Households with hard floors, rugs and pets want their floors swept, vacuumed and wiped every day without being there. They need a robot vacuum and mop that finds its way by lidar, passes under beds and cupboards, crosses door sills and returns to its dock by itself. It must notice stairs and stop gently at furniture. Owners empty, refill and clean it by hand, without tools for the daily jobs. It works indoors, among hair, grit and splashes.

The buyer is a contract maker of floor-care appliances, which moulds its own plastics and sells the machine to several brands. Its presses mould one material at a time, and it assembles by hand with electric screwdrivers.

The robot must use the buyer's present dock. This gives 19 V through two sprung contacts, 60 mm apart and 57 mm behind the robot's front, which meet a surface 12 to 16 mm above the floor.

| Need | Target or limit |
|---|---|
| Output | 60,000 a year |
| Factory cost | 90 euros at most |
| Turning on the spot | within a 370 mm circle, soft parts that fold away excepted |
| Height at work | 110 mm at most |
| Mass, empty | 3.0 kg at most |
| Supply on board | 14.4 V, as in the buyer's other machines |
| Running time | 2.6 h at an average of 28 W |
| Suction, inlet closed | 8,500 Pa |
| Dust; water | 350 ml each, at least |
| Travel speed | 0.25 m/s at least |
| Door sill to cross | 18 mm |
| Laser | class 1, IEC 60825-1 |

---

### What a full, wet robot has to do

I allow 2.67 kg for the machine and 0.6 kg for dust and water, so 32 N stands on the floor. Three cases size the running gear: dragging a wet pad, crossing an 18 mm sill, and meeting a wall. At 0.3 m/s the last is 0.5 × 3.27 × 0.3² = 0.15 J.

### A round body with a sunken lidar

A square nose sweeps more of the floor's corners. But its own corners must turn within 185 mm of the wheels' middle, which leaves a square body only 262 mm wide. A round one can be 320 mm wide, so it is round, with the axle 3 mm behind its centre.

The lidar has to look over the roof. From base to ranging head it is 34 mm tall; stood on the roof at 81 mm it would reach 115 mm, before any cap. I sink it, so that only the head stands in the windows under the cap. The cap ends at 100 mm.

### One container behind, the battery ahead

A separate bin and tank would need two catches and two sets of guides. One container, drawn out to the rear, costs less: a crescent of water wraps round the dust chamber. The chamber is about 66 × 131 × 46 mm up to the filter, or 0.40 litre. The water has 81 cm² of plan and 5.4 cm of depth under the pump's recess; less some pockets, that is over 0.4 litre.

Running for 2.6 h at 28 W takes 73 Wh. Eight 18650 cells of 3.2 Ah, four in series and two abreast, give 14.4 V × 6.4 Ah = 92 Wh. Cheaper ones of 2.6 Ah would give 75 Wh, only 3 percent in hand, and fall short as they age. The pack lies across the front, where it balances part of the container's weight.

### Wheels that follow the floor

Fixed wheels would hang in the air when the body rides on a sill. Each gearbox is therefore a swing arm, 53 mm from pivot to axle, and lets its wheel drop 25.5 mm below the floor line. A spring stretched by 38 mm at 0.31 N/mm pulls with 11.8 N. Through levers of 32 and 53 mm it presses the tyre down with 7.1 N. The upper stop lies 1.2 degrees past the floor line, so with the pad on, the wheels ride on their springs and part of the weight presses the pad.

Suppose all of the remaining 18 N dragged at a friction of 0.5. Each wheel would then push 4.5 N, or 0.15 N m at a radius of 34 mm. A brushed motor of 7 mN m through 53.8:1 gives 0.30 N m at 80 percent efficiency. Brushless motors would need three-phase drivers, which the cost aim rules out. Grip is the nearer limit: 7.1 N at 0.7 is 5.0 N.

At the 0.8 N m current limit the last mesh carries 0.8 / 0.0176 = 45 N. On teeth of module 0.8 and 4.9 mm face, with a form factor of 0.3, that is about 38 MPa at the acetal pinion's root, against a yield of about 65 MPa, which will do for short peaks. The 8 mm axle turns in a flanged sintered bush, and the cases are glass-filled nylon.

### Brushes on the floor

A fixed roller would lose the floor in a hollow and press hard on a rug. This one hangs in a deck hinged 38 mm ahead of it, and floats 2.6 mm down and 5 mm up. Its motor rides along. A toothed belt and one spur stage give 6.5:1 and 0.044 N m; blades that scrape with 1 N at 19.4 mm need 0.02. The roller runs in two ball bearings. A silicone bellows joins the moving deck to the fixed wall before the dust chamber.

One side brush sweeps edges toward the roller. Three spur stages, 42.9:1, turn 1.2 mN m into 0.036 N m. Three tufts that drag 0.1 N each at 80 mm need 0.024. Its spindle runs in plain bores.

### Sight, air and water

The lidar drum turns on one thin ball bearing, driven by a round belt at 6:1: 0.6 mN m becomes about 3 mN m, against an assumed 1 mN m of friction. Coils carry its power and infrared light its data, so no slip ring wears.

The blower is bought with its driver: 70 W, 10,000 Pa. One of 55 W and 8,500 Pa would have nothing to spare for leaks at the seals. It lies beside the dust chamber, behind the filters, and blows out through the left grille. A 5 V diaphragm pump sits in a dry, drained well in the container and feeds four holes over the pad.

The bumper moves 4 mm against two sprung arms, each with a switch. Ribs then pass a knock to the shell. Four infrared sensors in the front half of the underside look down for stairs.

### Mouldings for 60,000 a year

At this volume nearly every plastic piece is injection moulded, with walls of about 2 mm and 0.6 degrees of draft. Body parts are ABS, the bumper PC-ABS, and the wheel gears alternate between acetal and nylon. The shell's side openings run out at its foot, so the core forms them without slides; separate grilles fill them. The presses mould one material at a time, so the tyres are moulded apart and stretched over their hubs. Foams are die-cut, and the roller's core and blades are extruded.

### Leads that bend, and a container with no lead to it

The main board lies above the battery and the caster, under a splash cover, with its sockets along the edges. Wheel leads plug in 21 mm from the pivot axis, so a 30 degree swing moves the plug only 11 mm, which a slack loop takes up. The pump gets its current through two spring pins when the container slides home.

### Building and opening it

Sensors, caster, deck, wheel arms, side brush gearbox, bumper arms, blower, lidar and board go onto the chassis, most of them from above. The bumper, top plate, cap and grilles go onto the shell, which then closes the body. The battery enters from below behind a door with two screws. The container is welded and leak-tested before its pump goes in. The owner pulls out the container, unsnaps the guard to free the roller, and pulls the caster's roller from its fork. The side brush has one screw.

### Check against the brief

- **Output:** the tooled processes suit 60,000 a year.
- **Cost:** not costed; it must be priced against the 90 euros before release. Brushed motors, one container, a shell without slides and one encoder board for both sides serve it; the larger cells and the stronger blower add to it.
- **Turning circle:** met, 336 mm; the nose is 168 mm from the axle's middle.
- **Height:** met, 100 mm at work.
- **Mass:** met, 2.67 kg. The battery is 0.40 kg, motors and blower 0.39 kg.
- **Supply:** met, 14.4 V.
- **Running time:** met when new, to be tested with age. A new pack gives 92 / 28 = 3.3 h. At 80 percent of its capacity it still gives 0.8 × 92 / 28 = 2.6 h, though only if a test shows that it empties fully.
- **Suction:** to be tested. The blower's rating leaves 10,000 − 8,500 = 1,500 Pa for leaks at the seals, and a test must show that they take no more.
- **Dust and water:** met, about 0.40 litre and over 0.4 litre.
- **Speed:** met, 0.30 m/s at 84 rpm, about half of what the motors can do.
- **Sill:** to be tested. The bumper's rim clears it at 20 mm, and a ramp and skids lead it under the body. If the battery door's skids ended with the door, a sill narrower than about 22 mm could drop in behind them and catch the brush guard. They run on to 4 mm from the guard, which still leaves the deck its whole float. Once the wheels have rolled off it, even a slightly wider sill can drop in behind the guard and would stop at the mop's front edge. Two sloping skids under the chassis lift the body there, down to 0.5 mm below the mop plate. The test must show that the wheels can push the body up them, and that the pad's soft edge then gives way. The push up the nose's 42 degree ramp, and up the caster fork's equally steep cone behind it, must still be worked out; where it exceeds the tyres' grip, the slope must be flatter.
- **Laser:** the ranging head is class 1; the finished lidar is to be tested.
- **Dock:** met, pads at 60 mm spacing on the underside, 57 mm behind the nose and 13.6 mm up. Whether the dock answers the infrared receivers that guide the robot home must be asked of the buyer.
- **Stairs:** not shown. The caster rolls 17 mm behind the front sensors; stopping in that from 0.3 m/s takes 0.3² / (2 × 0.017) = 2.6 m/s², before any delay. A safe speed near edges must be worked out.
- **Gentle stop:** not shown. Over 4 mm, 0.15 J means 38 N on average, so the controller must slow the robot before furniture.
- **Daily jobs:** met without tools, by catch, clip, snaps and hook and loop.
- **Hair, grit and splashes:** to be tested.

Some weak spots stay open. Hard traction swings the trailing arms down and lifts the body, so a drop switch alone must not stop the drives. The front sensors can't see stairs behind the robot, so the controller lets it back up only along the last 0.5 m of its own track. The wheels' encoders measure it, but a wheel that slips counts floor the robot never crossed, so only what the lidar confirms is stored. After it has been lifted or switched off it has no track: it first drives forward, and in the dock it asks by voice to be set down on the floor. These rules aren't in the model yet, and must be tried at real stairs. A wheel that hangs right down brushes the side bristles. The bellows resists the deck with an estimated 0.45 N/mm, still to be tested, and may keep it from dropping fully under its own weight; then it needs thinner walls, or the deck a spring. The lidar's cap keeps dust off but doesn't seal; if splashes do harm there, it needs a drain.

design.py (build123d, millimetres) builds the pieces and their assembly, and ends with product, the parts list, where each made piece names the folder of its shop programs. Its other words: bodies: what moves as one, the first standing still; joins: how the copies of a body hold; joints: a tree, each at 0 in the pose drawn; stops: copies that meet at the end of a range; couples: gears, screws, belts and cables; followers: pushed along until they touch; rolls: how it runs on the floor; springs: their two ends; cables: drawn only; order: each copy with the way it comes from, and how far; show: about six seconds of the product at work; along: threaded on before the wire is fixed; bends: pressed aside as the other moves; limbs: a latch, tab or flap that bends as part of its piece; carries: the load of its use; yearly: how many are made in a year; spec: the ratings, loads, sizes and flows of such a product; drives: what moves each axis; tools: tool points with their payload. Part 1 of 5:

FILE: design.py
"""Robot vacuum and mop with a lidar turret. X points forward, Y left, Z up; heights count from the floor at work."""

import math

from build123d import *


RIGHT, LEFT = -1, 1
SIDES = (RIGHT, LEFT)
WALL = 2
DRAFT = 0.6  # degrees, on every moulded wall
LEAN = math.tan(math.radians(DRAFT))


def polar(r, angle, centre=(0, 0)):
    return centre[0] + r * math.cos(math.radians(angle)), centre[1] + r * math.sin(math.radians(angle))


def placed(point, origin, angle):
    """A point of a turned frame, in the frame that carries it."""
    return polar(point[1], angle + 90, polar(point[0], angle, origin))


def paired(*points):
    return [(x, side * y) for x, y in points for side in SIDES]


# Thread-forming screws: pilot hole, clearance hole, boss, depth of the pilot
PILOT, CLEAR, BOSS, PILOT_DEPTH = 2.3, 3.2, 6, 8.5  # ST2.9
SMALL_PILOT, SMALL_CLEAR, SMALL_BOSS, SMALL_DEPTH = 1.7, 2.4, 4.6, 5.5  # ST2.2
WASHER_D, WASHER_T = 9, 0.8  # ISO 7093 M3
PIN_PRESS, PIN_PLAY, PIN_FLOOR = 0.02, 0.12, 0.6  # a gear's pin: in its two blind seats, in the gear, and the floor of a seat
# The pins, plain bores and gear teeth of the wheel, roller and side brush drives run in a PTFE grease for plastics, put in before their covers; the belts stay dry
KNURL_PRESS = 0.04  # under the plain diameter of a knurled shaft or pin
GLUE_GAP = 0.05  # play of a glued seat
SEAT_GAP, CRUSH_RIBS, CRUSH_RIB_D, CRUSH = 0.2, 8, 1.2, 0.09  # a bearing's seat is clear of its ring, which is pressed onto ribs
BARB = 0.7

# Body
BODY_R = 160
LIP_Z, SEAM_Z, TOP_Z = 19.5, 23, 81  # edge of the underside, foot of the white wall, top of the shell
LIP_R, SHOULDER_R = 159, 6
CEILING_Z = TOP_Z - WALL
BELLY_Z, BELLY_R, BELLY_EDGE_R = 14, 132, 156  # the underside is flat, then a cone
FLOOR_Z = BELLY_Z + WALL
NOSE_R, NOSE_Z = 151, 37.5  # wall behind the bumper, and its seam
RAMP_Z, RAMP_ANGLE, RAMP_END_X = 20.5, 42, 75
SKID_T, NOSE_SKID_Y, DOOR_SKID_Y, DOOR_SKID_Z = 2, 6, 64, 5.5  # skids lead the threshold on under the caster's cone and under the brush guard
DOOR_SKID_X = 34  # their rear end; the guard comes forward to 32.1 as the deck drops
MOP_SKID = (-25, -51.5, 3.5)  # start, end and foot of the skids ahead of the mop: 1.5 from the pad, and 0.5 below the mop plate
SHELL_END_X = -9.5
SHELL_SCREWS, SHELL_BOSS_Z = paired((-80, 119), (-17, 141.5), (132, 53)), 40
PLATE_R, PLATE_Z = 146, 83
PLATE_SCREWS, PLATE_BOSS_Z = [polar(142, 72 * k) for k in range(5)], 76
POWER_X, POWER_L, HOME_X, BUTTON_W = 99, 30, 127.5, 15
BUTTON_FLANGE_Z, BUTTON_TRAVEL = CEILING_Z - 1.3, 1.3  # the switch clicks after 1

# Grilles, with the speaker behind the right one and the exhaust behind the left
GRILLE_ANGLE, GRILLE_W, GRILLE_TOP = 108, 55, 73
SLOT_L, SLOT_W, SLOT_Z, SLOT_PITCH, SLOTS = 47.5, 3, 28.7, 6.7, 7
GRILLE_PEGS = [(u, SLOT_Z + k * SLOT_PITCH) for u in (-22, 22) for k in (0.5, 5.5)]
BAFFLE_R, BAFFLE_T, BAFFLE_PLAY, FOAM_T, GRILLE_PEG_D = 151.5, 1.5, 0.5, 3, 3.2
SPEAKER_AT, SPEAKER_OPENING, SPEAKER_D = (5.2, 37.5), 26, 28

# Bumper
BUMPER_X, BUMPER_END_X, BUMPER_TRAVEL = 2.5, -3.5, 4  # its centre stands ahead of the body's
BUMPER_INNER_R, BUMPER_LIP_R, BUMPER_TOP = 157, 148.5, 84
WINDOW_X, WINDOW_Z, WINDOW_R, WINDOW_T = (12, 10), (37.5, 67), 158.5, 1  # its ends lean back
STRIP_Z, STRIP_SEAT_R, STRIP_X, STRIP_R = (27, 33.5), 158.7, 4.7, 160.3
BEAD_X, BEAD_R, BEAD_Z, BEAD_END_X = 4.5, 160.2, 68.8, 9.5
RIM_Z, RIM_INNER_R = 20, 153
RIM_SCREWS = [polar(156.3, a, (BUMPER_X, 0)) for a in (-86, -58, -22, 22, 58, 86)]
TAB_X, TAB_Y, TAB_W, TAB_Z = 112, 73, 13, 75  # slotted tabs
BUMPER_RIB_Y = 37  # two ribs take a knock to the shell
EYE_W, EYE_Z = 40, (45, 59)  # opening for the dock receivers
EYE_BOARD_X, EYE_BOARD_W, EYE_BOARD_T, EYE_SOCKET = 146, 48, 1, (-14, -3.5, -90)
HOOD_X, HOOD_WALL, HOOD_HORN, HOOD_SCREW_Y = 154.2, 1.2, (1.4, 5.6), 21  # flange, wall, half width of the emitter's horn at both ends
WALL_SENSOR_AT, WALL_SENSOR_Z = (26, -140.3), 46

# Bumper arms; each frame has X along the wall and Y outward
BUMP_ANGLE, BUMP_R, BUMP_Z, BUMP_ARM_H = 55, 141, 41, 6
BUMP_PIVOT = polar(BUMP_R, BUMP_ANGLE)
BUMP_MID_Z = BUMP_Z + WALL + 0.3 + BUMP_ARM_H / 2
BUMP_TIP_R, BUMP_TOUCH = 2, 40.5
BUMP_TIP_AT = polar(BUMPER_INNER_R - (BUMP_MID_Z + BUMP_ARM_H / 2 - SEAM_Z) * LEAN - BUMP_TIP_R - 0.02, BUMP_TOUCH, (BUMPER_X, 0))
BUMP_TIP = placed((BUMP_TIP_AT[0] - BUMP_PIVOT[0], BUMP_TIP_AT[1] - BUMP_PIVOT[1]), (0, 0), 90 - BUMP_ANGLE)
BUMP_FACE_Y, BUMP_ARM_T, BUMP_SPRING_X, BUMP_SEAT_Y = -4, 3, 16, -17.5
BUMP_STOP_X, BUMP_FREE, BUMP_LEAD = 22, 0.5, 1.5  # without the bumper an arm swings out so many degrees, to its stop; lead-in of its tip
BUMP_SWITCH_AT, BUMP_SCREW_AT = (29, -12.7), (24, -24)
BUMP_POSTS = paired(BUMP_PIVOT, placed(BUMP_SCREW_AT, BUMP_PIVOT, BUMP_ANGLE - 90))
SWITCH_PITCH, SWITCH_T, SWITCH_PLUNGER_X, SWITCH_TIP, SWITCH_TRAVEL = 6.5, 5.8, -1.5, 7.8, 2.6  # it trips at 0.8, and is pressed 1.9

# Wheels and swing arms; each arm's frame has its origin on the motor's face and Z outward
WHEEL_R, TYRE_W, LUGS, LUG_H, LUG_W = 34, 18, 24, 3, 4
HUB_R, HUB_INNER_R, LABYRINTH_R, TYRE_GRIP = 28.5, 26.2, 24.5, 0.65
ARM_L, ARM_ANGLE, ARM_SWING = 53, 12, 30  # pivot to axle, drop as drawn, whole swing
ARM_RISE = 1.2  # the upper stop lies so many degrees past the floor, so what the springs leave of the weight presses the mop, 3 to 7 N
PIVOT_X, PIVOT_Y, PIVOT_Z = 50, 117, WHEEL_R
DROP = ARM_L * math.sin(math.radians(ARM_ANGLE))  # how far the wheels hang below the pad
AXLE = (-ARM_L, 0)
WHEEL_STAGES = [(0.5, 12, 44), (0.6, 12, 48), (0.8, 12, 44)]  # module, driving teeth, driven teeth: 53.8 to 1
GEAR_SHIFT = 0.35  # profile shift of the pinions, taken off their wheels
CENTRES = [m * (a + b) / 2 for m, a, b in WHEEL_STAGES]
TRAIN_ANGLE = 180 - math.degrees(math.acos(((CENTRES[0] + CENTRES[1]) ** 2 + ARM_L**2 - CENTRES[2] ** 2) / (2 * ARM_L * (CENTRES[0] + CENTRES[1]))))
FIRST_AT, SECOND_AT = polar(CENTRES[0], TRAIN_ANGLE), polar(CENTRES[0] + CENTRES[1], TRAIN_ANGLE)
GEAR_Z, CASE_Z, COVER_Z = (2.6, 12.5), 8, 15
CASE_SCREWS = [polar(21.5, -90 - ARM_ANGLE, AXLE), (-15, -13.5), (-13, 19)]
CASE_SCREW_Z, GEAR_PIN_D, GEAR_PIN_L = 11.5, 2, 14
BUSH_Z, BUSH_D, BUSH_FLANGE = (-6, WALL), 12, (16, 2)  # flanged sintered bush 8 x 12 x 8
SLEEVE_R, JOURNAL_R, TRUNNION_R, SLEEVE_L = 16.8, 15.8, 4, 25
LUG_R, LUG_ANGLE, EYE_R = 33, 90 + ARM_RISE - ARM_SWING / 2, 3.5  # spring eye and stop fin
FIN_T, AXLE_D, AXLE_FLATS, AXLE_END = 3, 8, 6.4, -14
WELL_Y, WELL_X, WELL_WALL = (96, 120, 133), (-40, -28.5, 68), 1.8
WELL_SCREWS, WELL_ROOF_Z, HOOD_R = [(-35.2, 126.6), (2, 139.7), (74.7, 99)], 61, 36.5
ANCHOR_AT, ANCHOR_Z, SPRING_Z = (-20, 131), 71, 67
DROP_SWITCH_AT = (34.5, 108.5)

# Motors: can, length, shaft, shaft length, boss, boss height, screw spacing, thread
MOTOR_365 = (27.7, 32.6, 2.3, 9, 10, 2, 16, 2.5)
MOTOR_385 = (27.7, 37.8, 2.3, 12, 10, 2, 16, 2.5)
MOTOR_500 = (32, 19.5, 2, 8, 6.2, 1.5, 17, 2)
MOTOR_300 = (24.4, 12.3, 2.02, 8, 6, 1.2, 17, 2)  # the shaft of 2 is knurled
TAG_SPACING = 0.66  # of the can's diameter
ENCODER_R, ENCODER_TAB, ENCODER_HOLES, ENCODER_T, ENCODER_GAP, MAGNET_GAP = 13.5, (16, 22), (7, 2.2), 1.2, 0.4, 4
ENCODER_TAB_ANGLE = -20  # from the line of the tags: the plug stands upward over the arm's whole swing

# Caster
CASTER_X, CASTER_WELL_R, CASTER_ROOF_Z, CASTER_BOSS_Z = 124, 20, 32, 42
CASTER_R, CASTER_W, CASTER_TRAIL, CASTER_BORE, CASTER_PIN_L = 10, 10, 6, 3 - KNURL_PRESS, 16
CASTER_THROAT = 2.4  # the roller and its axle pull out of two sprung jaws
FORK_R, FORK_TIP_R, FORK_Z, STEM_D = 18, 4, (3, 30), 4  # its cone rides up a threshold

# Battery, boards and sensors
BATTERY_X, BATTERY_L, BATTERY_W, BATTERY_ROOF_Z = 72.5, 135, 37, 54.5
BATTERY_PLUG_AT, BATTERY_PLUG, BATTERY_PLUG_H, BATTERY_POLES = (61, 52), (7, 19), 3.5, (-6, 0, 6)
BATTERY_Z = FLOOR_Z + 0.5
BATTERY_TOP = BATTERY_Z + BATTERY_W
BATTERY_PAD_AT, BATTERY_PAD, BATTERY_PAD_SEAT, BATTERY_PAD_Z = (BATTERY_X, -50), (28, 16, 2.5), 0.7, 42  # one on the roof and one at the far end, each squeezed by a third
BATTERY_RIB_Y, BATTERY_RIB_Z, BATTERY_RIB_T = 45, (24, 30), 1.2  # thin ribs centre the pack and stop it under the contacts; their lead-in
BATTERY_BAY, BATTERY_BAY_R = (BATTERY_X - 20.5, BATTERY_X + 20.5, -69.5, 69.5), 4  # 1.6 of room round the pack at the roof, beside the ribs
DOOR_SCREWS, DOOR_EAR_D, DOOR_EAR_Z, DOOR_WALL = paired((BATTERY_X, 77.5)), 9, 18.6, (1.5, 6)
BOARD_Z, BOARD_T, BOARD_X, BOARD_Y = 62, 1.6, (67, 108, 136), (62, 30)
BOARD_SCREWS, COMPUTER_AT, RADIO_AT, ANTENNA_AT = paired((86, 44), (130, 15)), (106, 17), (119, 2.5), (112, 22)
BOARD_SLANT = math.degrees(math.atan2(BOARD_X[2] - BOARD_X[1], BOARD_Y[0] - BOARD_Y[1]))  # the way its slanted edges face
SOCKETS = {  # mouth, and the angle at which it faces
    "battery": (BOARD_X[0], 32, 180), "lidar": (BOARD_X[0], -41, 180),
    **{name: (x, side * BOARD_Y[0], side * 90) for name, side, x in (("blower", LEFT, 76), ("roller", LEFT, 88.5), ("left wheel", LEFT, 100), ("right wheel", RIGHT, 75.5),
                                                                  ("speaker", RIGHT, 86.5), ("pump", RIGHT, 93.5), ("dock", RIGHT, 100.5))},
    **{name: (*polar(along, side * (BOARD_SLANT - 90), (BOARD_X[1], side * BOARD_Y[0])), side * BOARD_SLANT) for name, side, along in (
        ("switch", LEFT, 15), ("left sensors", LEFT, 29), ("side brush", RIGHT, 8), ("right sensors", RIGHT, 19.5), ("bumper", RIGHT, 33))},
}
SOCKET_PEGS = [(SOCKETS["blower"][0] + side * 2.35, BOARD_Y[0] - 5.1) for side in SIDES]  # Micro-Fit 3.0
SPLASH_Z, SPLASH_T, TACT_H = BUTTON_FLANGE_Z - BUTTON_TRAVEL, 1.5, 4.7  # the buttons hold their switches in by 0.3
CLIFF_AT, CLIFF_SIZE, CLIFF_TOP, CLIFF_EAR, SENSOR_FLANGE = paired((135, 33), (86, 101)), (8, 16), 32, 11.4, 1.5
CLIFF_TURNS = (180, 0, 0, 180)
CLIFF_SCREWS = [placed((0, CLIFF_EAR), p, turn) for p, turn in zip(CLIFF_AT, CLIFF_TURNS)]
CARPET_AT, CARPET_D, CARPET_TOP = (110, 56), 17, 27
ROCKER_AT, ROCKER_Z, ROCKER_PANEL = (107, 80), 21, 1.5
ROCKER_RIM, ROCKER_CUT, ROCKER_DEPTH, ROCKER_TABS, ROCKER_TAB_L, ROCKER_TILT = (21, 15), (19.2, 13), 12.5, (0, 7), 7.5, 10  # snap-in rocker 21 x 15
PAD_AT, PAD_SIZE, PAD_T, PAD_LEG, PAD_HOLE = paired((108, 30)), (16, 14), 0.4, (5, 7.5), 1.5

# Brush deck and roller
ROLLER_X, ROLLER_R, ROLLER_Y = 6, 19.4, (-71, 68.5)
ROLLER_Z = ROLLER_R - 0.4
CORE_R, CORE_WALL, CORE_SLOT_R, TUFTS, TUFT_PITCH, TUFT_TWIST = 12, 1.5, 7.5, 27, 5, 24
TUNNEL_R, TUNNEL_Y, TUNNEL_FOOT = 20.5, (-85.5, 71.5), 7
DECK_END_Y, THROAT_X, THROAT_W, THROAT_Z = 76, -22, 76, (21, 39.5)
HINGE_X, HINGE_Y, HINGE_D, DECK_DROP, DECK_SWING = 44, 55, 4.4, 4, 7.5  # the roller follows the floor 2.6 down and 5 up
HOOK_X, HOOK_Y, HOOK_W, HOOK_RISE, CLAMP_REACH = -25.5, (-59.3, 59.3), 7, 3, 8.5
HOOK_SEAT_Z = ROLLER_Z + placed((HINGE_X - HOOK_X, HOOK_RISE), (0, 0), -DECK_DROP)[1]
HOOK_STOP_Z = ROLLER_Z + placed((HINGE_X - HOOK_X, HOOK_RISE + WALL), (0, 0), DECK_SWING)[1]
FOLDS, FOLD_X, FOLD_DEPTH, FOLD_FLANK, FOLD_CREST, FOLD_ROOT, BELLOWS_WALL = 2, -33.4, 5, 2.4, 1.3, 0.6, (0.45, 0.7)  # the wall along the duct and across it
HINGE_TOP = ROLLER_Z + HINGE_D / 2 + 0.3
HINGE_BOSSES, HOOK_BOSSES = paired((HINGE_X, HINGE_Y + 11)), [(-29.5, y) for y in HOOK_Y]
LATCH_Y, LATCH_W, LATCH_RAMP, IDLE_Y = (-49, 48), 8, 0.4, -75
DRIVE_TILT, BELT_PITCH, BELT_W, PULLEY_TEETH, BELT_CENTRES = 22, 2, 4, (16, 40), 25.86  # GT2 belt of 55 teeth
ROLLER_STAGE = (0.6, 13, 34)  # with the belt, 6.5 to 1
LAY_AT = (ROLLER_STAGE[0] * (ROLLER_STAGE[1] + ROLLER_STAGE[2]) / 2, 0)
ROLLER_MOTOR_AT = (LAY_AT[0] + BELT_CENTRES, 0)
DRIVE_Z, BELT_Z, SOCKET, LAY_PIN_D, LAY_PIN_L, BELT_SET = 13.8, 10.4, 5.4, 3, 16, 0.4
DRIVE_EARS, DRIVE_SCREWS = [(10, -24), (12, 22)], [(55.2, 0), (-2, 15), (-2, -15)]
DRIVE_SEAT_D, DRIVE_SEAT_Z = 6, DRIVE_Z + 1.2  # the cover's screws are sunk, so that their heads pass the chassis as the deck floats

# Side brush; the gearbox's frame has X toward the motor
BRUSH_AT, BRUSH_ARMS, BRUSH_ANGLE = (106, -92), 3, -51.5
BRUSH_HUB_R, BRUSH_HUB_Z, SLEEVE_W, SLEEVE_H, TUFT_D = 11, (14.2, 21), (5, 4.2), (3.4, 3.2), 2.2  # a sleeve at its root and at its tip
DISH_R, DISH_Z = (19, 27.5), 20.3  # the hub turns in a dish of the underside
SLEEVE_LINE = [(5.2, 17.7), (18.5, 17.7), (31.3, 8)]  # radius, height
TUFT_KNEE, TUFT_BEND, TUFT_TIP = 11.6, 8, (82.5, -6.8)  # on the floor the last 25 lie flat, and pass 4 from the caster
BRUSH_STAGE, BRUSH_BOX_ANGLE = (0.4, 12, 42), 80  # three stages, 42.9 to 1
BRUSH_CENTRES = BRUSH_STAGE[0] * (BRUSH_STAGE[1] + BRUSH_STAGE[2]) / 2
BRUSH_BOX_Z, BRUSH_GEAR_Z, BRUSH_LEVEL, BRUSH_PIN_D = (23, 36), 25.5, 3.5, 1.5
BRUSH_EARS, BRUSH_EAR_T = [(-15.5, 4.5), (22, -16.3), (52, 0)], 1.5

# Lidar
LIDAR_AT, CAP_R, CAP_Z, POSTS, POST_W = (26, 0), 36, (93.5, 100), 3, 3.6
COLLAR_R, COLLAR_Z, CAP_INNER_R = 39, 85, 33.8
CAP_SCREWS, CAP_BOSS_Z = [polar(36.8, 360 / POSTS * k) for k in range(POSTS)], 77
DRUM_R, DRUM_Z = 31, (66, 84)
HEAD_AT, HEAD_SIZE, HEAD_TOP, HEAD_ANGLE = 21.6, (6, 20), 92, 171  # ranging head, nearly opposite a post
LIDAR_BASE_Z, LIDAR_EAR_Z, LIDAR_EARS = 58, 65, paired((35, 13), (-52.5, 52))  # it stands on four posts of the chassis
LIDAR_FAR_CUP, LIDAR_FAR_CLEAR = 6.6, 3.6  # the front ears place it, and the far ones have room
LIDAR_POSTS = [placed(p, LIDAR_AT, 0) for p in LIDAR_EARS]
COIL_D, COIL_Z, COIL_SCREWS, HUB_ROOF_Z = 15.6, (72.5, 73.5), paired((0, 14)), 75.6  # two coils face each other across an air gap
LIDAR_MOTOR_AT, LIDAR_BELT_Z, LIDAR_PULLEYS, CORD_D = (48, -80), 68.2, (60, 10), 1.5  # distance, angle
DRUM_SCREWS, VANES, VANE_R, TACHO_ANGLE = paired((0, 21)), 15, 27, -35

# Container for dust and water, with the mop
TANK_X, TANK_Z, TANK_SEAM_Z, TANK_R, TANK_SOLE_Y, TANK_RISE = -92.3, (6, 69.5), 51, 159.8, 106, 13  # the sole's corners rise at so many degrees
WELD_STEP, WELD_PLAY, DIRECTOR = (0.9, 1), 0.1, (0.6, 0.4)  # width and height of the tongue and of the energy director
BAY_TOP, BAY_WALL_TOP = 70, 78.6
BIN_X, BIN_Y, BIN_Z = (-111, -41), (-88, 62), 16.5
BAY_FRONT_X, BAY_Y, BAY_WING_X, BAY_WALL = -35.2, (-90.3, 64.3), -90.3, 1.4
INLET_W, INLET_Z, BOOT_WINDOW = 74, (24, 42), (86, 18, 47)
BIN_RAILS_Y, BIN_GUIDES = (-66, 36), [(-50, BIN_Y[0] - 1.7), (-84, BIN_Y[0] - 1.7), (-84, BIN_Y[1] + 1.7)]  # runners below, ribs above, 0.2 of play
BOOT_FACE_X, THROAT_FOAM, INTAKE_FOAM, LID_FOAM = -38.4, 4, 3, 4  # each foam is squeezed by a third
TANK_PULL, LID_SEAT_Z, LID_LUG_R, LID_LUG_W, LID_SWING = 200, 65, 2.3, 6, 270  # the open lid lies flat on the front wall
LID_HINGE, LID_LUGS_Y = (BIN_X[1] + LID_LUG_R, TANK_Z[1] - LID_LUG_R), (BIN_Y[0] + 5, BIN_Y[1] - 5)
LID_LUG_BORE, LID_KNUCKLE_BORE = 2.2, 2 - KNURL_PRESS
CLIP_AT, CLIP_T, CLIP_W, CLIP_LEDGE_Z, CLIP_BEND = (BIN_X[0] + 3.6, sum(BIN_Y) / 2), 1.2, 16, 55.5, 5  # the lid's clip
FILTER_X, FILTER_Y, FILTER_TOP = (-108.2, -48), (45, 48, 57), LID_SEAT_Z - 0.5  # sponge, then the pleated filter
FILL_AT, FILL_D, FILL_TAB_ANGLE = (-123, 80), 14, -130
PUMP_AT, PUMP_Z, PUMP_ROOM, HOSE_D, HOSE_BEND, NOZZLE_Y = (-129, -54), 11, (-137, -121, -62, -35), 4, 6, 3.5
SUCTION_AT, DRIP_AT = ((PUMP_AT[0], PUMP_AT[1] + s * (NOZZLE_Y + 2 * HOSE_BEND)) for s in SIDES)
SUCTION_Z, SPIGOT_D, SPIGOT_BORE, SPIGOT_L, STRAINER_Z, DRAIN_AT = (52.5, 54), 3, 1.4, 5.5, 8.6, (PUMP_AT[0], -43.5)
MOP_DRAIN_D = 2.5  # the pump's well drains through the mop plate onto the pad, apart from the water's channel
HATCH_X, HATCH_Z, HATCH_T, HATCH_PLAY = -121, 64.3, 1.5, 0.2  # the pump's cover, let into the top
HATCH_SCREWS, APRON_Z, APRON_W = [(-141, -42), (-110, -103)], 57, 21
CONTACT_Y, CONTACT_Z, CONTACT_PITCH, CONTACT_HEAD, CONTACT_BLOCK = -106.5, 61, 10, 0.4, (6, 18, 6)
CONTACT_X, CONTACT_AT = TANK_X - (CONTACT_Z - TANK_SEAM_Z) * LEAN, [(CONTACT_Y + s * CONTACT_PITCH / 2, CONTACT_Z) for s in SIDES]
CONTACT_SEAT_Z, CONTACT_SCREW = CONTACT_Z - CONTACT_BLOCK[2] / 2, (-80.5, CONTACT_Y)
CATCH_X, CATCH_W, CATCH_Z, CATCH_POST_Z, CATCH_TRAVEL = -146.5, 28, 55, 65.8, 3
MOP_R, MOP_T, MOP_CORNERS, MOP_ROUND, MOP_TONGUE_Z = 157.5, 4, [(-111, 111), (-53, 90)], 20, 13.3
MOP_PEGS, MOP_PEG_D, MOP_PEG_Z, MAGNET = paired((-117, 72)), 8.6, TANK_Z[0] + 3, (6, 2)
MOP_PATCHES = [*paired((-66, 60), (-102, 80)), (-66, 0), (-144, 0)]
MOP_HOLE_PITCH, MOP_HOLE_D, CHANNEL_W, CHANNEL_DEPTH, CHANNEL_STEP = 40, 1.5, 3.2, 1, 6.2

# Blower
BLOWER_X, BLOWER_Z, BLOWER_Y, BLOWER_R, BLOWER_INLET_D, BLOWER_MOTOR_D = -59.5, 46, (66, 69, 91, 110), 29, 23, 26
BOOT_R, BOOT_Y, BLOWER_RING_Y, BLOWER_RING_R = 17, BIN_Y[1] + 2, 104, 15
EXHAUST_X = -28  # walls shut the blower's room, so that its air leaves by the left grille
EXHAUST_LINE = [(EXHAUST_X, 136), SHELL_SCREWS[3], (SHELL_END_X - 1.3, 149.3)]


# Outlines and features that the pieces share

def poly(*points):
    """An outline through points; a third number rounds that corner."""
    edges, ends = [], []
    for k, p in enumerate(points):
        here = Vector(*p[:2])
        if len(p) == 2:
            ends.append((here, None, here))
            continue
        a, b = ((Vector(*q[:2]) - here).normalized() for q in (points[k - 1], points[(k + 1) % len(points)]))
        half = math.radians(a.get_angle(b)) / 2
        reach = p[2] / math.tan(half)
        ends.append((here + a * reach, here + (a + b).normalized() * p[2] * (1 / math.sin(half) - 1), here + b * reach))
    for k, (start, middle, end) in enumerate(ends):
        if middle:
            edges.append(Edge.make_three_point_arc(start, middle, end))
        if (end - ends[(k + 1) % len(ends)][0]).length > 1e-6:
            edges.append(Edge.make_line(end, ends[(k + 1) % len(ends)][0]))
    face = Face(Wire(edges))
    return face if face.normal_at().Z > 0 else -face


def rect(x0, x1, y0, y1, r=0):
    return poly(*[(x, y, r) if r else (x, y) for x, y in ((x0, y0), (x1, y0), (x1, y1), (x0, y1))])


def centred(at, length, width, r=0):
    return rect(at[0] - length / 2, at[0] + length / 2, at[1] - width / 2, at[1] + width / 2, r)


def disc(r, at=(0, 0)):
    return Face(Wire.make_circle(r, Plane(origin=at, z_dir=(0, 0, 1))))


def lobe(a, ra, b, rb):
    """The outline round two circles."""
    way = math.degrees(math.atan2(b[1] - a[1], b[0] - a[0]))
    spread = math.degrees(math.acos((ra - rb) / math.dist(a, b)))
    a1, a2, b1, b2 = (polar(r, way + s * spread, c) for c, r in ((a, ra), (b, rb)) for s in (1, -1))
    return Face(Wire([Edge.make_three_point_arc(a1, polar(ra, way + 180, a), a2), Edge.make_line(a2, b2),
                      Edge.make_three_point_arc(b2, polar(rb, way, b), b1), Edge.make_line(b1, a1)]))


def prism(outline, z0, z1, draft=DRAFT, on=Plane.XY):
    """An outline at z0, extruded to z1. It narrows on its way by the draft, or widens if that is negative."""
    solid = Solid.extrude(outline.face().moved(Pos(0, 0, z0)), (0, 0, z1 - z0))
    if draft:
        walls = [f for f in solid.faces() if abs(f.normal_at().Z) < 0.5]
        solid = solid.draft(walls, Plane(origin=(0, 0, z0), z_dir=(0, 0, z1 - z0)), draft)
    return on.location * solid


def rib(a, b, thickness, tip, root):
    return prism(lobe(a, thickness / 2, b, thickness / 2), tip, root, -DRAFT)


def block(x0, x1, y0, y1, z0, z1):
    return prism(rect(x0, x1, y0, y1), z0, z1, 0)


def turned(*profile, at=(0, 0), on=Plane.XY):
    """A profile of (radius, height) revolved about Z."""
    return on.location * Pos(*at) * Solid.revolve(Plane.XZ.location * poly(*profile), 360, Axis.Z)


def posts(points, d, root, tip, draft=DRAFT, on=Plane.XY):
    """Round posts, or holes to cut, of diameter d at the tip."""
    foot = d / 2 + abs(tip - root) * math.tan(math.radians(draft))
    return [turned((0, root), (foot, root), (d / 2, tip), (0, tip), at=p, on=on) for p in points]


def holes(points, d, mouth, floor, lead=0.3, on=Plane.XY):
    """Straight holes to cut, with a lead-in at the mouth."""
    step = math.copysign(lead, floor - mouth)
    entry = [(d / 2 + lead, mouth), (d / 2, mouth + step)] if lead else [(d / 2, mouth)]
    return [turned((0, mouth), *entry, (d / 2, floor), (0, floor), at=p, on=on) for p in points]


def pegs(points, d, root, tip, on=Plane.XY):
    """Straight pegs with a chamfered tip."""
    step = math.copysign(0.3, tip - root)
    return [turned((0, root), (d / 2, root), (d / 2, tip - step), (d / 2 - 0.3, tip), (0, tip), at=p, on=on) for p in points]


def tube(outer, inner, z0, z1, at=(0, 0), on=Plane.XY):
    return turned((inner / 2, z0), (outer / 2, z0), (outer / 2, z1), (inner / 2, z1), at=at, on=on)


ALONG_X = Plane.YZ  # its outlines are (y, z), its heights are x
ALONG_Y = Plane(origin=(0, 0, 0), x_dir=(0, 0, 1), z_dir=(0, 1, 0))  # its outlines are (z, x), its heights are y


def side_view(points, y0, y1):
    """An outline of (x, z) extruded along Y."""
    return prism(poly(*[(p[1], p[0], *p[2:]) for p in points]), y0, y1, 0, ALONG_Y)


def rod_y(x, z, d, y0, y1):
    return prism(disc(d / 2, (z, x)), y0, y1, 0, ALONG_Y)


def join(*solids):
    add(list(solids))


def cut(*solids):
    add(list(solids), mode=Mode.SUBTRACT)


def keep(solid):
    add(solid, mode=Mode.INTERSECT)


def gear(module, teeth, shift):
    """An involute outline of 20 degrees with a tooth on +X, thinned for backlash."""
    pitch, pressure = module * teeth / 2, math.radians(20)
    base, tip, root = pitch * math.cos(pressure), pitch + module * (1 + shift) - 0.05, pitch - module * (1.25 - shift)
    start = max(base, root)

    def half(r):
        angle = math.acos(min(base / r, 1))
        return math.degrees((math.pi / 2 + 2 * shift * math.tan(pressure) - 0.09) / teeth + math.tan(pressure) - pressure - math.tan(angle) + angle)

    flank = [(root, half(start)), ((start + tip) / 2, half((start + tip) / 2)), (tip, half(tip))]
    edges = []
    for k in range(teeth):
        mid, step = 360 * k / teeth, 360 / teeth
        rise, fall = [polar(r, mid - a) for r, a in flank], [polar(r, mid + a) for r, a in flank[::-1]]
        edges += [Edge.make_three_point_arc(*rise), Edge.make_line(rise[2], fall[0]), Edge.make_three_point_arc(*fall),
                  Edge.make_line(fall[2], polar(root, mid + step - flank[0][1]))]
    return Face(Wire(edges))


def pinion_teeth(stage, z0, z1):
    return prism(gear(stage[0], stage[1], GEAR_SHIFT), z0, z1, 0)


def wheel_teeth(stage, z0, z1):
    return prism(gear(stage[0], stage[2], -GEAR_SHIFT), z0, z1, 0)


def in_mesh(stage, line, phase):
    """The angle of the pinion whose wheel stands at phase; line runs from the pinion to the wheel."""
    return line - (phase - line - 180 + 180 / stage[2]) * stage[2] / stage[1]


def pulley(teeth, z0, z1):
    """GT2 teeth, with a groove on +X."""
    r = teeth * BELT_PITCH / (2 * math.pi) - 0.26
    half, edges = math.degrees(0.72 / r), []
    for k in range(teeth):
        a, step = 360 * k / teeth, 360 / teeth
        edges += [Edge.make_three_point_arc(polar(r, a - half), polar(r - 0.76, a), polar(r, a + half)),
                  Edge.make_three_point_arc(polar(r, a + half), polar(r, a + step / 2), polar(r, a + step - half))]
    return prism(Face(Wire(edges)), z0, z1, 0)


def pin_seats(points, d, mouth, floor):
    return holes(points, d - PIN_PRESS, mouth, floor, 0.15)


def crush_ribs(d, side, root, mouth):
    """Ribs in the bore (side 1) or on the spigot (-1) for a bearing's ring of diameter d, before the ring crushes them."""
    r = (d + side * (CRUSH_RIB_D - CRUSH)) / 2
    return pegs([polar(r, 360 * k / CRUSH_RIBS) for k in range(CRUSH_RIBS)], CRUSH_RIB_D, root, mouth)


def mirrored(make):
    with BuildPart() as other:
        add(make().mirror(Plane.XZ))
    return other.part


def wall_r(z):
    return BODY_R - (z - SEAM_Z) * LEAN


def belly_z(r):
    return BELLY_Z + max(r - BELLY_R, 0) * (LIP_Z - BELLY_Z) / (BELLY_EDGE_R - BELLY_R)


# Chassis, shell and covers

def under_floor(lift):
    """All that lies below the underside of the chassis, lifted."""
    return turned((0, 0), (260, 0), (260, belly_z(170) + lift), (170, belly_z(170) + lift), (BELLY_R, BELLY_Z + lift), (0, BELLY_Z + lift))


def well_outline(side, grow=0):
    """Plan of a wheel well's inside, or of its outside."""
    (inner, tyre, outer), (back, step, front) = WELL_Y, WELL_X
    corners = [(back - grow, inner - grow), (front + grow, inner - grow), (front + grow, outer - 3.5 + grow * 0.6), (front - 6.5 + grow * 0.25, outer + grow),
               (step - grow, outer + grow), (step - grow, tyre + grow), (back - grow, tyre + grow)]
    return poly(*[(x, side * y) for x, y in corners])


def well_seats(side):
    """The two bores in which a swing arm turns, half in the chassis and half in the housing."""
    return (rod_y(PIVOT_X, PIVOT_Z, 2 * JOURNAL_R + 0.5, side * (WELL_Y[0] - 5), side * (WELL_Y[0] + 1)),
            rod_y(PIVOT_X, PIVOT_Z, 2 * TRUNNION_R + 0.4, side * (WELL_Y[2] - 1), side * (WELL_Y[2] + 6)))


def well_cheeks(side, z, draft):
    """Thickening of the wall round the outer bore."""
    return prism(rect(PIVOT_X - 6.5, PIVOT_X + 6.5, side * (WELL_Y[2] + 1), side * (WELL_Y[2] + 3.4)), PIVOT_Z, z, draft)


def door_outline(grow=0):
    x0, x1, y0, y1 = BATTERY_BAY
    ears = [lobe((x, math.copysign(y1 - 7.5, y)), 14 + grow, (x, y), DOOR_EAR_D / 2 + grow) for x, y in DOOR_SCREWS]
    return rect(x0 - 1.2 - grow, x1 + 1.2 + grow, y0 - 1.2 - grow, y1 + 1.2 + grow, BATTERY_BAY_R + 1.2 + grow) + ears


def brush_dish(grow=0):
    (roof, rim), top = DISH_R, DISH_Z + grow
    return turned((0, BELLY_Z - 1), (rim + 1.35 + 1.7 * grow, BELLY_Z - 1), (roof + grow / 3, top), (0, top), at=BRUSH_AT)


def boot_window(x0, x1):
    width, low, high = BOOT_WINDOW
    return prism(rect(-width / 2, width / 2, low, high, 3), x0, x1, 0, ALONG_X)


def battery_plug(grow=0):
    return centred(BATTERY_PLUG_AT, BATTERY_PLUG[0] + 2 * grow, BATTERY_PLUG[1] + 2 * grow, 1)


def bay_wall(x0, x1, y0, y1):
    return prism(rect(x0 - BAY_WALL / 2, x1 + BAY_WALL / 2, y0 - BAY_WALL / 2, y1 + BAY_WALL / 2), BAY_WALL_TOP, BELLY_Z, -DRAFT)


def battery_rib(wall, inward, height):
    """Outline of a rib on a wall of the battery's bay."""
    (foot, lead), top = BATTERY_RIB_Z, BATTERY_ROOF_Z + 0.5
    return [(wall - inward * 0.2, foot), (wall + inward * (height - 0.3), lead), (wall + inward * height, top), (wall - inward * 0.2, top)]


def nose_ramp(lift=0):
    """All that lies under the ramp at the foot of the nose, lifted."""
    r, top, slope = NOSE_R + 0.2, RAMP_Z + lift, math.tan(math.radians(RAMP_ANGLE))
    return turned((r - top / slope, 0), (r + 2, 0), (r + 2, top + 2 * slope)) & block(RAMP_END_X, 170, -170, 170, 0, 50)

def make_chassis():
    x0, x1, y0, y1 = BATTERY_BAY
    caster, brush_posts = (CASTER_X, 0), [placed(p, BRUSH_AT, BRUSH_BOX_ANGLE) for p in BRUSH_EARS]
    screw_posts = [(paired(*WELL_SCREWS), PIVOT_Z), (BUMP_POSTS, BUMP_Z), (brush_posts, BRUSH_BOX_Z[1] - BRUSH_EAR_T), (HOOK_BOSSES, HOOK_STOP_Z), (LIDAR_POSTS[2:], LIDAR_EAR_Z)]
    sensor_x, sensor_y = WALL_SENSOR_AT
    with BuildPart() as chassis:
        # walls of the container's bay, with the notch for the blower's boot
        join(bay_wall(BAY_FRONT_X, BAY_FRONT_X, *BAY_Y), *[bay_wall(BAY_WING_X, BAY_FRONT_X, y, y) for y in BAY_Y],
             bay_wall(BAY_WING_X, BAY_WING_X, -125, BAY_Y[0]), bay_wall(BAY_WING_X, BAY_WING_X, BAY_Y[1], 125))
        cut(prism(rect(BLOWER_X - BOOT_R, BLOWER_X + BOOT_R, BAY_Y[1] - 3, BAY_Y[1] + 3), BLOWER_Z, TOP_Z, -DRAFT),
            rod_y(BLOWER_X, BLOWER_Z, 2 * BOOT_R - 0.2, BAY_Y[1] - 3, BAY_Y[1] + 3), boot_window(BAY_FRONT_X - 2, BAY_FRONT_X + 2),
            prism(centred((BAY_WING_X, CONTACT_Y), 4, CONTACT_BLOCK[1] + 0.3), CONTACT_SEAT_Z, TOP_Z, -DRAFT))
        join(prism(centred((BLOWER_X, BLOWER_RING_Y), 25, 2), BLOWER_Z - 7, BELLY_Z, -DRAFT) - rod_y(BLOWER_X, BLOWER_Z, 2 * BLOWER_RING_R - 0.6, BLOWER_RING_Y - 3, BLOWER_RING_Y + 3))
        join(*posts(BIN_GUIDES, 3, BELLY_Z, TANK_SEAM_Z),
             *[side_view([(BAY_WING_X - 1, BELLY_Z), (BAY_WING_X - 1, FLOOR_Z), (BAY_WING_X + 3, BIN_Z), (BIN_X[1] - 4, BIN_Z), (BIN_X[1] - 4, BELLY_Z)], y - 1, y + 1) for y in BIN_RAILS_Y])
        # walls of the blower's room
        join(bay_wall(BAY_FRONT_X, EXHAUST_X, BAY_Y[1], BAY_Y[1]), bay_wall(EXHAUST_X, EXHAUST_X, BAY_Y[1], WELL_Y[0] - 3.2),
             *[rib(a, b, 1.6, PIVOT_Z, BELLY_Z) for a, b in (((EXHAUST_X, WELL_Y[0] - 4), (EXHAUST_X, WELL_Y[0])), ((EXHAUST_X, WELL_Y[2] + 1), EXHAUST_LINE[1]), EXHAUST_LINE[1:])])
        # wheel wells
        for side in SIDES:
            join(prism(well_outline(side, WELL_WALL), PIVOT_Z, BELLY_Z, -DRAFT), well_cheeks(side, BELLY_Z, -DRAFT),
                 prism(poly(*[polar(r, side * a) for r, a in ((NOSE_R - 3.6, 62.3), (NOSE_R - 1.2, 61.3), (NOSE_R - 1.2, 66.3), (NOSE_R - 3.6, 65.3))]), PIVOT_Z, BELLY_Z, -DRAFT))
            cut(prism(well_outline(side), PIVOT_Z, BELLY_Z), *well_seats(side))
        # battery bay, caster well, sockets of the sensors and of the main switch
        join(prism(rect(x0 - WALL, x1 + WALL, y0 - WALL, y1 + WALL, BATTERY_BAY_R + WALL), BELLY_Z, BATTERY_ROOF_Z + WALL), prism(door_outline(1.8), FLOOR_Z + WALL, BELLY_Z, -DRAFT),
             *posts(DOOR_SCREWS, DOOR_EAR_D + 4.2, BELLY_Z, DOOR_EAR_Z + WALL), *posts(DOOR_SCREWS, BOSS, BELLY_Z, DOOR_EAR_Z + PILOT_DEPTH + 1.5),
             prism(disc(CASTER_WELL_R + WALL, caster), BELLY_Z, CASTER_ROOF_Z + WALL), *posts([caster], 8.5, CASTER_ROOF_Z, CASTER_BOSS_Z),
             *[prism(centred(p, CLIFF_SIZE[0] + 3.2, CLIFF_SIZE[1] + 3.2, 2), CLIFF_TOP, BELLY_Z, -DRAFT) for p in CLIFF_AT],
             *posts(CLIFF_SCREWS, SMALL_BOSS + 0.2, BELLY_Z, CLIFF_TOP), *posts([CARPET_AT], CARPET_D + 3.4, BELLY_Z, CARPET_TOP),
             prism(centred(ROCKER_AT, ROCKER_RIM[1] + 5.4, ROCKER_RIM[0] + 5.4, 3), BELLY_Z, ROCKER_Z + ROCKER_PANEL), brush_dish(WALL) & prism(disc(NOSE_R - 1), 0, TOP_Z, 0))
        join(prism(rect(sensor_x - 8, sensor_x + 8, sensor_y - 0.8, sensor_y + 0.8), WALL_SENSOR_Z, BELLY_Z, -DRAFT),
             *[prism(centred((sensor_x + s * 8.6, sensor_y + 0.5), 1.3, 5), WALL_SENSOR_Z + 6, BELLY_Z, -DRAFT) for s in SIDES])
        # seats of the deck's hinge and hooks, and the screw posts
        join(*[prism(centred((HINGE_X, s * (HINGE_Y + 4)), 8.6, 3.6), HINGE_TOP, BELLY_Z, -DRAFT) for s in SIDES],
             *[prism(centred((HOOK_X + 0.4, y), 2, HOOK_W), HOOK_SEAT_Z, BELLY_Z, 0) for y in HOOK_Y], *posts(HINGE_BOSSES, BOSS, BELLY_Z, HINGE_TOP),
             *[rib(a, b, 2.4, HOOK_STOP_Z - 1, BELLY_Z) for a, b in zip(HOOK_BOSSES, LIDAR_POSTS[2:])],
             prism(rect(HOOK_BOSSES[1][0] - 2, HOOK_BOSSES[1][0] + 2, HOOK_Y[1], BAY_Y[1]), HOOK_STOP_Z - 1, BELLY_Z, -DRAFT),  # webs tie the posts that stand close to a wall
             prism(rect(0, BOSS / 2 + 1.5, -2.4, 2.4).rotate(Axis.Z, math.degrees(math.atan2(*brush_posts[1][::-1]))).moved(Pos(*brush_posts[1])), BRUSH_BOX_Z[1] - BRUSH_EAR_T - 1, BELLY_Z, -DRAFT),
             *[p for points, top in screw_posts for p in posts(points, BOSS - 0.2, BELLY_Z, top)], *posts(SHELL_SCREWS, 9.2, BELLY_Z, SHELL_BOSS_Z),
             *posts(BOARD_SCREWS[:2], BOSS, BATTERY_ROOF_Z, BOARD_Z), *posts(BOARD_SCREWS[2:], BOSS, CASTER_ROOF_Z, BOARD_Z),
             *posts(LIDAR_POSTS[:2], BOSS - 0.2, BATTERY_ROOF_Z, LIDAR_EAR_Z), *posts([CONTACT_SCREW], SMALL_BOSS - 0.2, BELLY_Z, CONTACT_SEAT_Z))
        cut(under_floor(1))
        # the dish, with the lip round the rear half and the wall behind the bumper
        dish = turned((0, BELLY_Z), (BELLY_R, BELLY_Z), (LIP_R, belly_z(LIP_R)), (LIP_R, SEAM_Z), (157.7, SEAM_Z), (157.6, SEAM_Z + 3), (156, SEAM_Z + 3),
                      (155.9, belly_z(155.9) + WALL), (BELLY_R, FLOOR_Z), (0, FLOOR_Z))
        nose = turned((NOSE_R - 2.1, belly_z(NOSE_R) + 0.3), (NOSE_R + 0.2, belly_z(NOSE_R) + 0.3), (NOSE_R, NOSE_Z), (NOSE_R - 1.9, NOSE_Z))
        join(dish - (block(SHELL_END_X - 2.5, 170, -170, 170, 0, 50) + block(SHELL_END_X - 5, 0, -170, 170, SEAM_Z, 50) - prism(disc(NOSE_R - 0.5), 0, 50, 0)), nose & prism(rect(SHELL_END_X - 2.2, 170, -170, 170), NOSE_Z, 0, -DRAFT))
        # the ramp under the nose with its backing, and the skids ahead of the caster
        join(nose_ramp(WALL + 0.5) & prism(disc(NOSE_R - 1), 0, NOSE_Z, 0) - under_floor(1),
             *[prism(rect(CASTER_X + CASTER_WELL_R - 2, NOSE_R - 1, y - SKID_T / 2, y + SKID_T / 2), belly_z(NOSE_R), BELLY_Z) for y in (-NOSE_SKID_Y, NOSE_SKID_Y)])
        cut(nose_ramp())
        # two skids lift the body over a threshold that has dropped in behind the brush guard, before it meets the mop
        (start, end, foot), root = MOP_SKID, BELLY_Z + 0.5
        skid = [(end, root), (end + 0.2, foot, 1), (end + 3.5, foot, 3), (start, root)]
        join(*[side_view(skid, y - SKID_T, y + SKID_T) & prism(rect(end - 1, start + 1, y - SKID_T / 2, y + SKID_T / 2), root, 0) for y in (-DOOR_SKID_Y, DOOR_SKID_Y)])
        # openings for the container, the wheels, the deck and the side brush
        cut(block(-170, BAY_WING_X - 1.5, -170, 170, 0, 50), prism(rect(HOOK_X + 3, HINGE_X - 8.5, TUNNEL_Y[0] - 3.5, WELL_Y[0] - 2.4, 2), 0, FLOOR_Z + 0.5, 0),
            prism(rect(FOLD_X - 0.2, HOOK_X + 6, -BOOT_WINDOW[0] / 2 - FOLD_DEPTH - 0.5, BOOT_WINDOW[0] / 2 + FOLD_DEPTH + 0.5, 1), 0, FLOOR_Z + 0.5, 0),
            brush_dish(), prism(disc(BRUSH_HUB_R + 0.8, BRUSH_AT), 0, BRUSH_BOX_Z[0], 0),
            prism(brush_box_outline(-0.8).rotate(Axis.Z, BRUSH_BOX_ANGLE).moved(Pos(*BRUSH_AT)), DISH_Z + WALL, NOSE_Z + 1, -DRAFT))
        for side in SIDES:
            (inner, tyre, outer), (back, step, _) = WELL_Y, WELL_X
            hole = [(back + 0.6, inner + 0.6), (41, inner + 0.6), (41, tyre - 3.7), (49, tyre - 3.7), (49, outer - 0.5), (step + 0.6, outer - 0.5), (step + 0.6, tyre - 0.6), (back + 0.6, tyre - 0.6)]
            cut(prism(poly(*[(x, side * y) for x, y in hole]), 0, SEAM_Z, 0), rod_y(HINGE_X, ROLLER_Z, HINGE_D + 0.4, side * (HINGE_Y + 1), side * (HINGE_Y + 7)),
                block(HINGE_X - HINGE_D / 2 - 0.2, HINGE_X + HINGE_D / 2 + 0.2, side * (HINGE_Y + 1), side * (HINGE_Y + 7), ROLLER_Z, SEAM_Z))
        # hollows and screw holes from below
        cut(prism(rect(x0, x1, y0, y1, BATTERY_BAY_R), BELLY_Z, BATTERY_ROOF_Z), prism(door_outline(0.25), BELLY_Z - 1, FLOOR_Z, 0), *holes(DOOR_SCREWS, DOOR_EAR_D + 0.5, BELLY_Z, DOOR_EAR_Z, 0),
            *holes(DOOR_SCREWS, PILOT, DOOR_EAR_Z, DOOR_EAR_Z + PILOT_DEPTH),
            *[prism(battery_plug(grow), BATTERY_ROOF_Z - 1, z, 0) for grow, z in ((0.1, BOARD_Z), (1.6, BATTERY_ROOF_Z + 0.8))],
            prism(disc(CASTER_WELL_R, caster), BELLY_Z, CASTER_ROOF_Z), *holes([caster], STEM_D + 0.2, CASTER_ROOF_Z, CASTER_BOSS_Z),
            *posts(SHELL_SCREWS, 6, BELLY_Z, SHELL_BOSS_Z - WALL), *holes(SHELL_SCREWS, CLEAR, SHELL_BOSS_Z, SHELL_BOSS_Z - WALL, 0),
            *posts(BOARD_SCREWS[2:], 2.8, CASTER_ROOF_Z, BOARD_Z - PILOT_DEPTH - 1.5), *posts(BUMP_POSTS, 2.8, BELLY_Z, BUMP_Z - PILOT_DEPTH - 1.5),
            *posts(LIDAR_POSTS[2:], 2.8, BELLY_Z, LIDAR_EAR_Z - PILOT_DEPTH - 1.5),
            prism(centred(ROCKER_AT, ROCKER_RIM[1] + 1.6, ROCKER_RIM[0] + 1.6, 1), BELLY_Z, ROCKER_Z), prism(centred(ROCKER_AT, *ROCKER_CUT[::-1]), ROCKER_Z - 1, ROCKER_Z + 2, 0),
            *[prism(centred((x + s * (PAD_SIZE[0] - PAD_T) / 2, y), 1.2, PAD_LEG[0]), BELLY_Z, FLOOR_Z, 0) for x, y in PAD_AT for s in SIDES])
        cut(prism(centred(BATTERY_PAD_AT, BATTERY_PAD[0] + 1, BATTERY_PAD[1] + 1, 2), BATTERY_ROOF_Z - 1, BATTERY_ROOF_Z + BATTERY_PAD_SEAT, 0))
        join(*[side_view(battery_rib(x, inward, 1.5), y - BATTERY_RIB_T / 2, y + BATTERY_RIB_T / 2) for x, inward in ((x0, 1), (x1, -1)) for y in (-BATTERY_RIB_Y, BATTERY_RIB_Y)],
             *[prism(poly(*battery_rib(y1, -1, 1.8)), x - BATTERY_RIB_T / 2, x + BATTERY_RIB_T / 2, 0, ALONG_X) for x in (BATTERY_X - BATTERY_W / 4, BATTERY_X + BATTERY_W / 4)])
        # sockets and screw holes from above
        cut(*[prism(centred(p, *CLIFF_SIZE, 1), CLIFF_TOP, BELLY_Z - 1) for p in CLIFF_AT], prism(disc(CARPET_D / 2, CARPET_AT), CARPET_TOP, BELLY_Z - 1),
            *holes(CLIFF_SCREWS, SMALL_PILOT, CLIFF_TOP, CLIFF_TOP - SMALL_DEPTH - 0.5), *holes([CONTACT_SCREW], SMALL_PILOT, CONTACT_SEAT_Z, CONTACT_SEAT_Z - SMALL_DEPTH - 0.5),
            *holes(LIDAR_POSTS[:2], PILOT, LIDAR_EAR_Z, LIDAR_EAR_Z - PILOT_DEPTH),
            *[h for points, top in screw_posts for h in holes(points, PILOT, top, top - PILOT_DEPTH)], *holes(HINGE_BOSSES, SMALL_PILOT, HINGE_TOP, HINGE_TOP - SMALL_DEPTH),
            *holes(BOARD_SCREWS[:2], PILOT, BOARD_Z, BATTERY_ROOF_Z + 1), *holes(BOARD_SCREWS[2:], PILOT, BOARD_Z, BOARD_Z - PILOT_DEPTH))
    return chassis.part


def make_battery_door():
    (x0, x1, y0, y1), (thick, high) = BATTERY_BAY, DOOR_WALL
    with BuildPart() as door:
        join(prism(door_outline(), BELLY_Z, FLOOR_Z, 0), *posts(DOOR_SCREWS, DOOR_EAR_D - 0.1, FLOOR_Z - 0.5, DOOR_EAR_Z))
        join(*[block(x0 + 1, x1 - 1, y - 0.6, y + 0.6, BELLY_Z + 1, BATTERY_Z) for y in (-58, -20, 20, 58)])  # ribs under the pack
        # two walls make a channel of it, which pack and contacts bend by 0.3
        join(*[prism(centred((x, 0), thick, y1 - y0 - 2 * BATTERY_BAY_R), FLOOR_Z - 0.5, FLOOR_Z + high) for x in (x0 + 0.4 + thick / 2, x1 - 0.4 - thick / 2)])
        # two skids lift the body over a threshold, down to the sole of the brush guard; they run on under the chassis, which backs them
        edge, under = x0 - 1.2, BELLY_Z - 0.3
        skid = [(edge, BELLY_Z), (edge, under), (DOOR_SKID_X, under), (DOOR_SKID_X + 0.2, DOOR_SKID_Z, 1), (x0 + 3, DOOR_SKID_Z, 3), (BATTERY_X, BELLY_Z)]
        join(*[side_view(skid, y - SKID_T, y + SKID_T) & prism(rect(0, x1, y - SKID_T / 2, y + SKID_T / 2), BELLY_Z, 0) for y in (-DOOR_SKID_Y, DOOR_SKID_Y)])
        cut(*holes(DOOR_SCREWS, 6, BELLY_Z, DOOR_EAR_Z - WALL, 0), *holes(DOOR_SCREWS, CLEAR, BELLY_Z, DOOR_EAR_Z, 0), brush_dish())
    return door.part


def make_battery_pad():
    length, width, thick = BATTERY_PAD
    with BuildPart() as pad:
        join(prism(centred((0, 0), length, width, 2), 0, thick, 0))
    return pad.part


def grille_plane(side):
    """X runs along the grille, Y up and Z outward."""
    out = Vector(*polar(1, side * GRILLE_ANGLE))
    return Plane(origin=(0, 0, 0), x_dir=Vector(0, 0, 1).cross(out), z_dir=out)


def grille_outline(grow=0):
    half, top = GRILLE_W / 2 + grow, GRILLE_TOP + grow
    return poly((-half - 0.6, SEAM_Z - 8 * bool(grow)), (half + 0.6, SEAM_Z - 8 * bool(grow)), (half, top, 3), (-half, top, 3))


def tank_opening(x=-170):
    return side_view([(x, 0), (TANK_X + 1.05, 0), (TANK_X + 0.3, BAY_TOP, 4.5), (x, BAY_TOP)], -200, 200)


def nose_notches(reach=4):
    """Notches in the wall behind the bumper: for the two arms and the side brush's gearbox, the wall sensor, and the infrared board with its lead."""
    def notch(angle, width, top):
        return prism(poly((-width / 2 - 0.3, NOSE_Z - 15), (width / 2 + 0.3, NOSE_Z - 15), (width / 2, top), (-width / 2, top)), NOSE_R - 6, NOSE_R + reach, 0, ALONG_X.rotated((0, 0, angle)))
    return [*[notch(s * BUMP_TOUCH, 21, BUMP_Z + 10.5) for s in SIDES], notch(-79.8, 18, WALL_SENSOR_Z + 10), notch(0, EYE_BOARD_W + 5, EYE_Z[1] + 1)]


def tab_channel(side, grow=0, front=170):
    half = TAB_W / 2 + 0.4 + grow
    return prism(rect(TAB_X - 12 - grow, front, side * TAB_Y - half, side * TAB_Y + half), TAB_Z - 0.2 - grow, TOP_Z + 1, -DRAFT)


def shell_body(inset):
    """The shell's outer body, or with an inset the room in it."""
    foot, top, end = SEAM_Z - inset, TOP_Z - inset, SHELL_END_X - inset
    rear = turned((0, foot), (wall_r(foot) - inset, foot), (wall_r(top) - inset, top, SHOULDER_R - inset), (0, top))
    ends = prism(poly((-175, -175), (end - 17.5, -175), (end, -156 + inset / 2), (end, 156 - inset / 2), (end - 17.5, 175), (-175, 175)), foot - 1, TOP_Z + 1, DRAFT if not inset else 0.55)
    r = NOSE_R - inset
    return (rear & ends) + turned((0, NOSE_Z - inset), (r, NOSE_Z - inset), (r - 0.4, 75 - inset / 2), (r - 1.4, top), (0, top))


def make_upper_shell():
    cups, tab_bosses = [placed(p, LIDAR_AT, 0) for p in CAP_SCREWS], paired((TAB_X, TAB_Y))
    with BuildPart() as shell:
        add(shell_body(0))
        cut(shell_body(WALL))
        cut(turned((0, SEAM_Z - 1), (NOSE_R + 0.6, SEAM_Z - 1), (NOSE_R + 0.4, NOSE_Z), (0, NOSE_Z)), tank_opening(), *nose_notches(),
            *[prism(grille_outline(0.3), 148, 170, 0, grille_plane(s)) for s in SIDES])
        # lintels behind the grilles
        lintel = turned((155.5, GRILLE_TOP - 2), (157.2, GRILLE_TOP - 2), (157.2, GRILLE_TOP + 0.5), (158.3, GRILLE_TOP + 0.5), (157.5, 77), (155.4, CEILING_Z + 0.5))
        join(*[lintel & prism(centred((0, 75), 16, 12), 140, 170, 0, grille_plane(s)) for s in SIDES])
        # channels for the bumper's tabs, cups for the cap and the top plate, bosses and the ribs that hold the blower and the bin's lid down
        join(*[tab_channel(s, WALL) & prism(disc(NOSE_R - 1.2), 60, CEILING_Z + 0.5, 0) for s in SIDES], *posts(tab_bosses, BOSS, TAB_Z - 1, TAB_Z - PILOT_DEPTH - 1),
             *posts(cups, 8.4, CEILING_Z + 1, CAP_BOSS_Z - WALL), *posts(SHELL_SCREWS, BOSS, CEILING_Z + 1, SHELL_BOSS_Z),
             *posts(PLATE_SCREWS, 8.4, CEILING_Z + 1, PLATE_BOSS_Z - WALL), *[rib((-135, y), (BIN_X[1] - 8, y), 1.2, TANK_Z[1] + 0.2, CEILING_Z + 1) for y in BIN_RAILS_Y],
             prism(centred((BLOWER_X, BAY_Y[1]), 2 * BOOT_R - 1.4, 1.6), BLOWER_Z + 6, CEILING_Z + 1, -DRAFT) - rod_y(BLOWER_X, BLOWER_Z, 2 * BOOT_R - 0.2, BAY_Y[1] - 3, BAY_Y[1] + 3),
             prism(centred((BLOWER_X, BLOWER_RING_Y), 25, 1.6), BLOWER_Z + 7, CEILING_Z + 1, -DRAFT) - rod_y(BLOWER_X, BLOWER_Z, 2 * BLOWER_RING_R - 0.6, BLOWER_RING_Y - 3, BLOWER_RING_Y + 3))
        # walls of the blower's room, with a notch for its lead
        join(rib((EXHAUST_X, WELL_Y[0] - 1.4), EXHAUST_LINE[0], 1.2, WELL_ROOF_Z + 3, CEILING_Z + 1) - prism(centred((EXHAUST_X, 119), 6, 5), 73, WELL_ROOF_Z, -DRAFT),
             *[rib(a, b, 1.2, SHELL_BOSS_Z + 0.5, CEILING_Z + 1) & prism(disc(NOSE_R - 1.5), 0, TOP_Z, 0) for a, b in zip(EXHAUST_LINE, EXHAUST_LINE[1:])])
        cut(*[tab_channel(s) for s in SIDES], *holes(PLATE_SCREWS, SMALL_BOSS + 0.4, TOP_Z, PLATE_BOSS_Z), prism(disc(DRUM_R + 1, LIDAR_AT), CAP_BOSS_Z - 3, TOP_Z, 0), *holes(cups, SMALL_BOSS + 0.4, TOP_Z, CAP_BOSS_Z),
            prism(button_outline(POWER_L, 0.25, (POWER_X, 0)), CEILING_Z - 1, TOP_Z, 0), prism(button_outline(BUTTON_W, 0.25, (HOME_X, 0)), CEILING_Z - 1, TOP_Z, 0))
        cut(*holes(cups, SMALL_CLEAR, CAP_BOSS_Z, CAP_BOSS_Z - WALL, 0), *holes(tab_bosses, PILOT, TAB_Z - 0.2, TAB_Z - PILOT_DEPTH), *holes(PLATE_SCREWS, SMALL_CLEAR, PLATE_BOSS_Z, PLATE_BOSS_Z - WALL, 0),
            *holes(SHELL_SCREWS, PILOT, SHELL_BOSS_Z, SHELL_BOSS_Z + PILOT_DEPTH), *posts(SHELL_SCREWS, 3, TOP_Z, SHELL_BOSS_Z + PILOT_DEPTH + 1.5))
    return shell.part
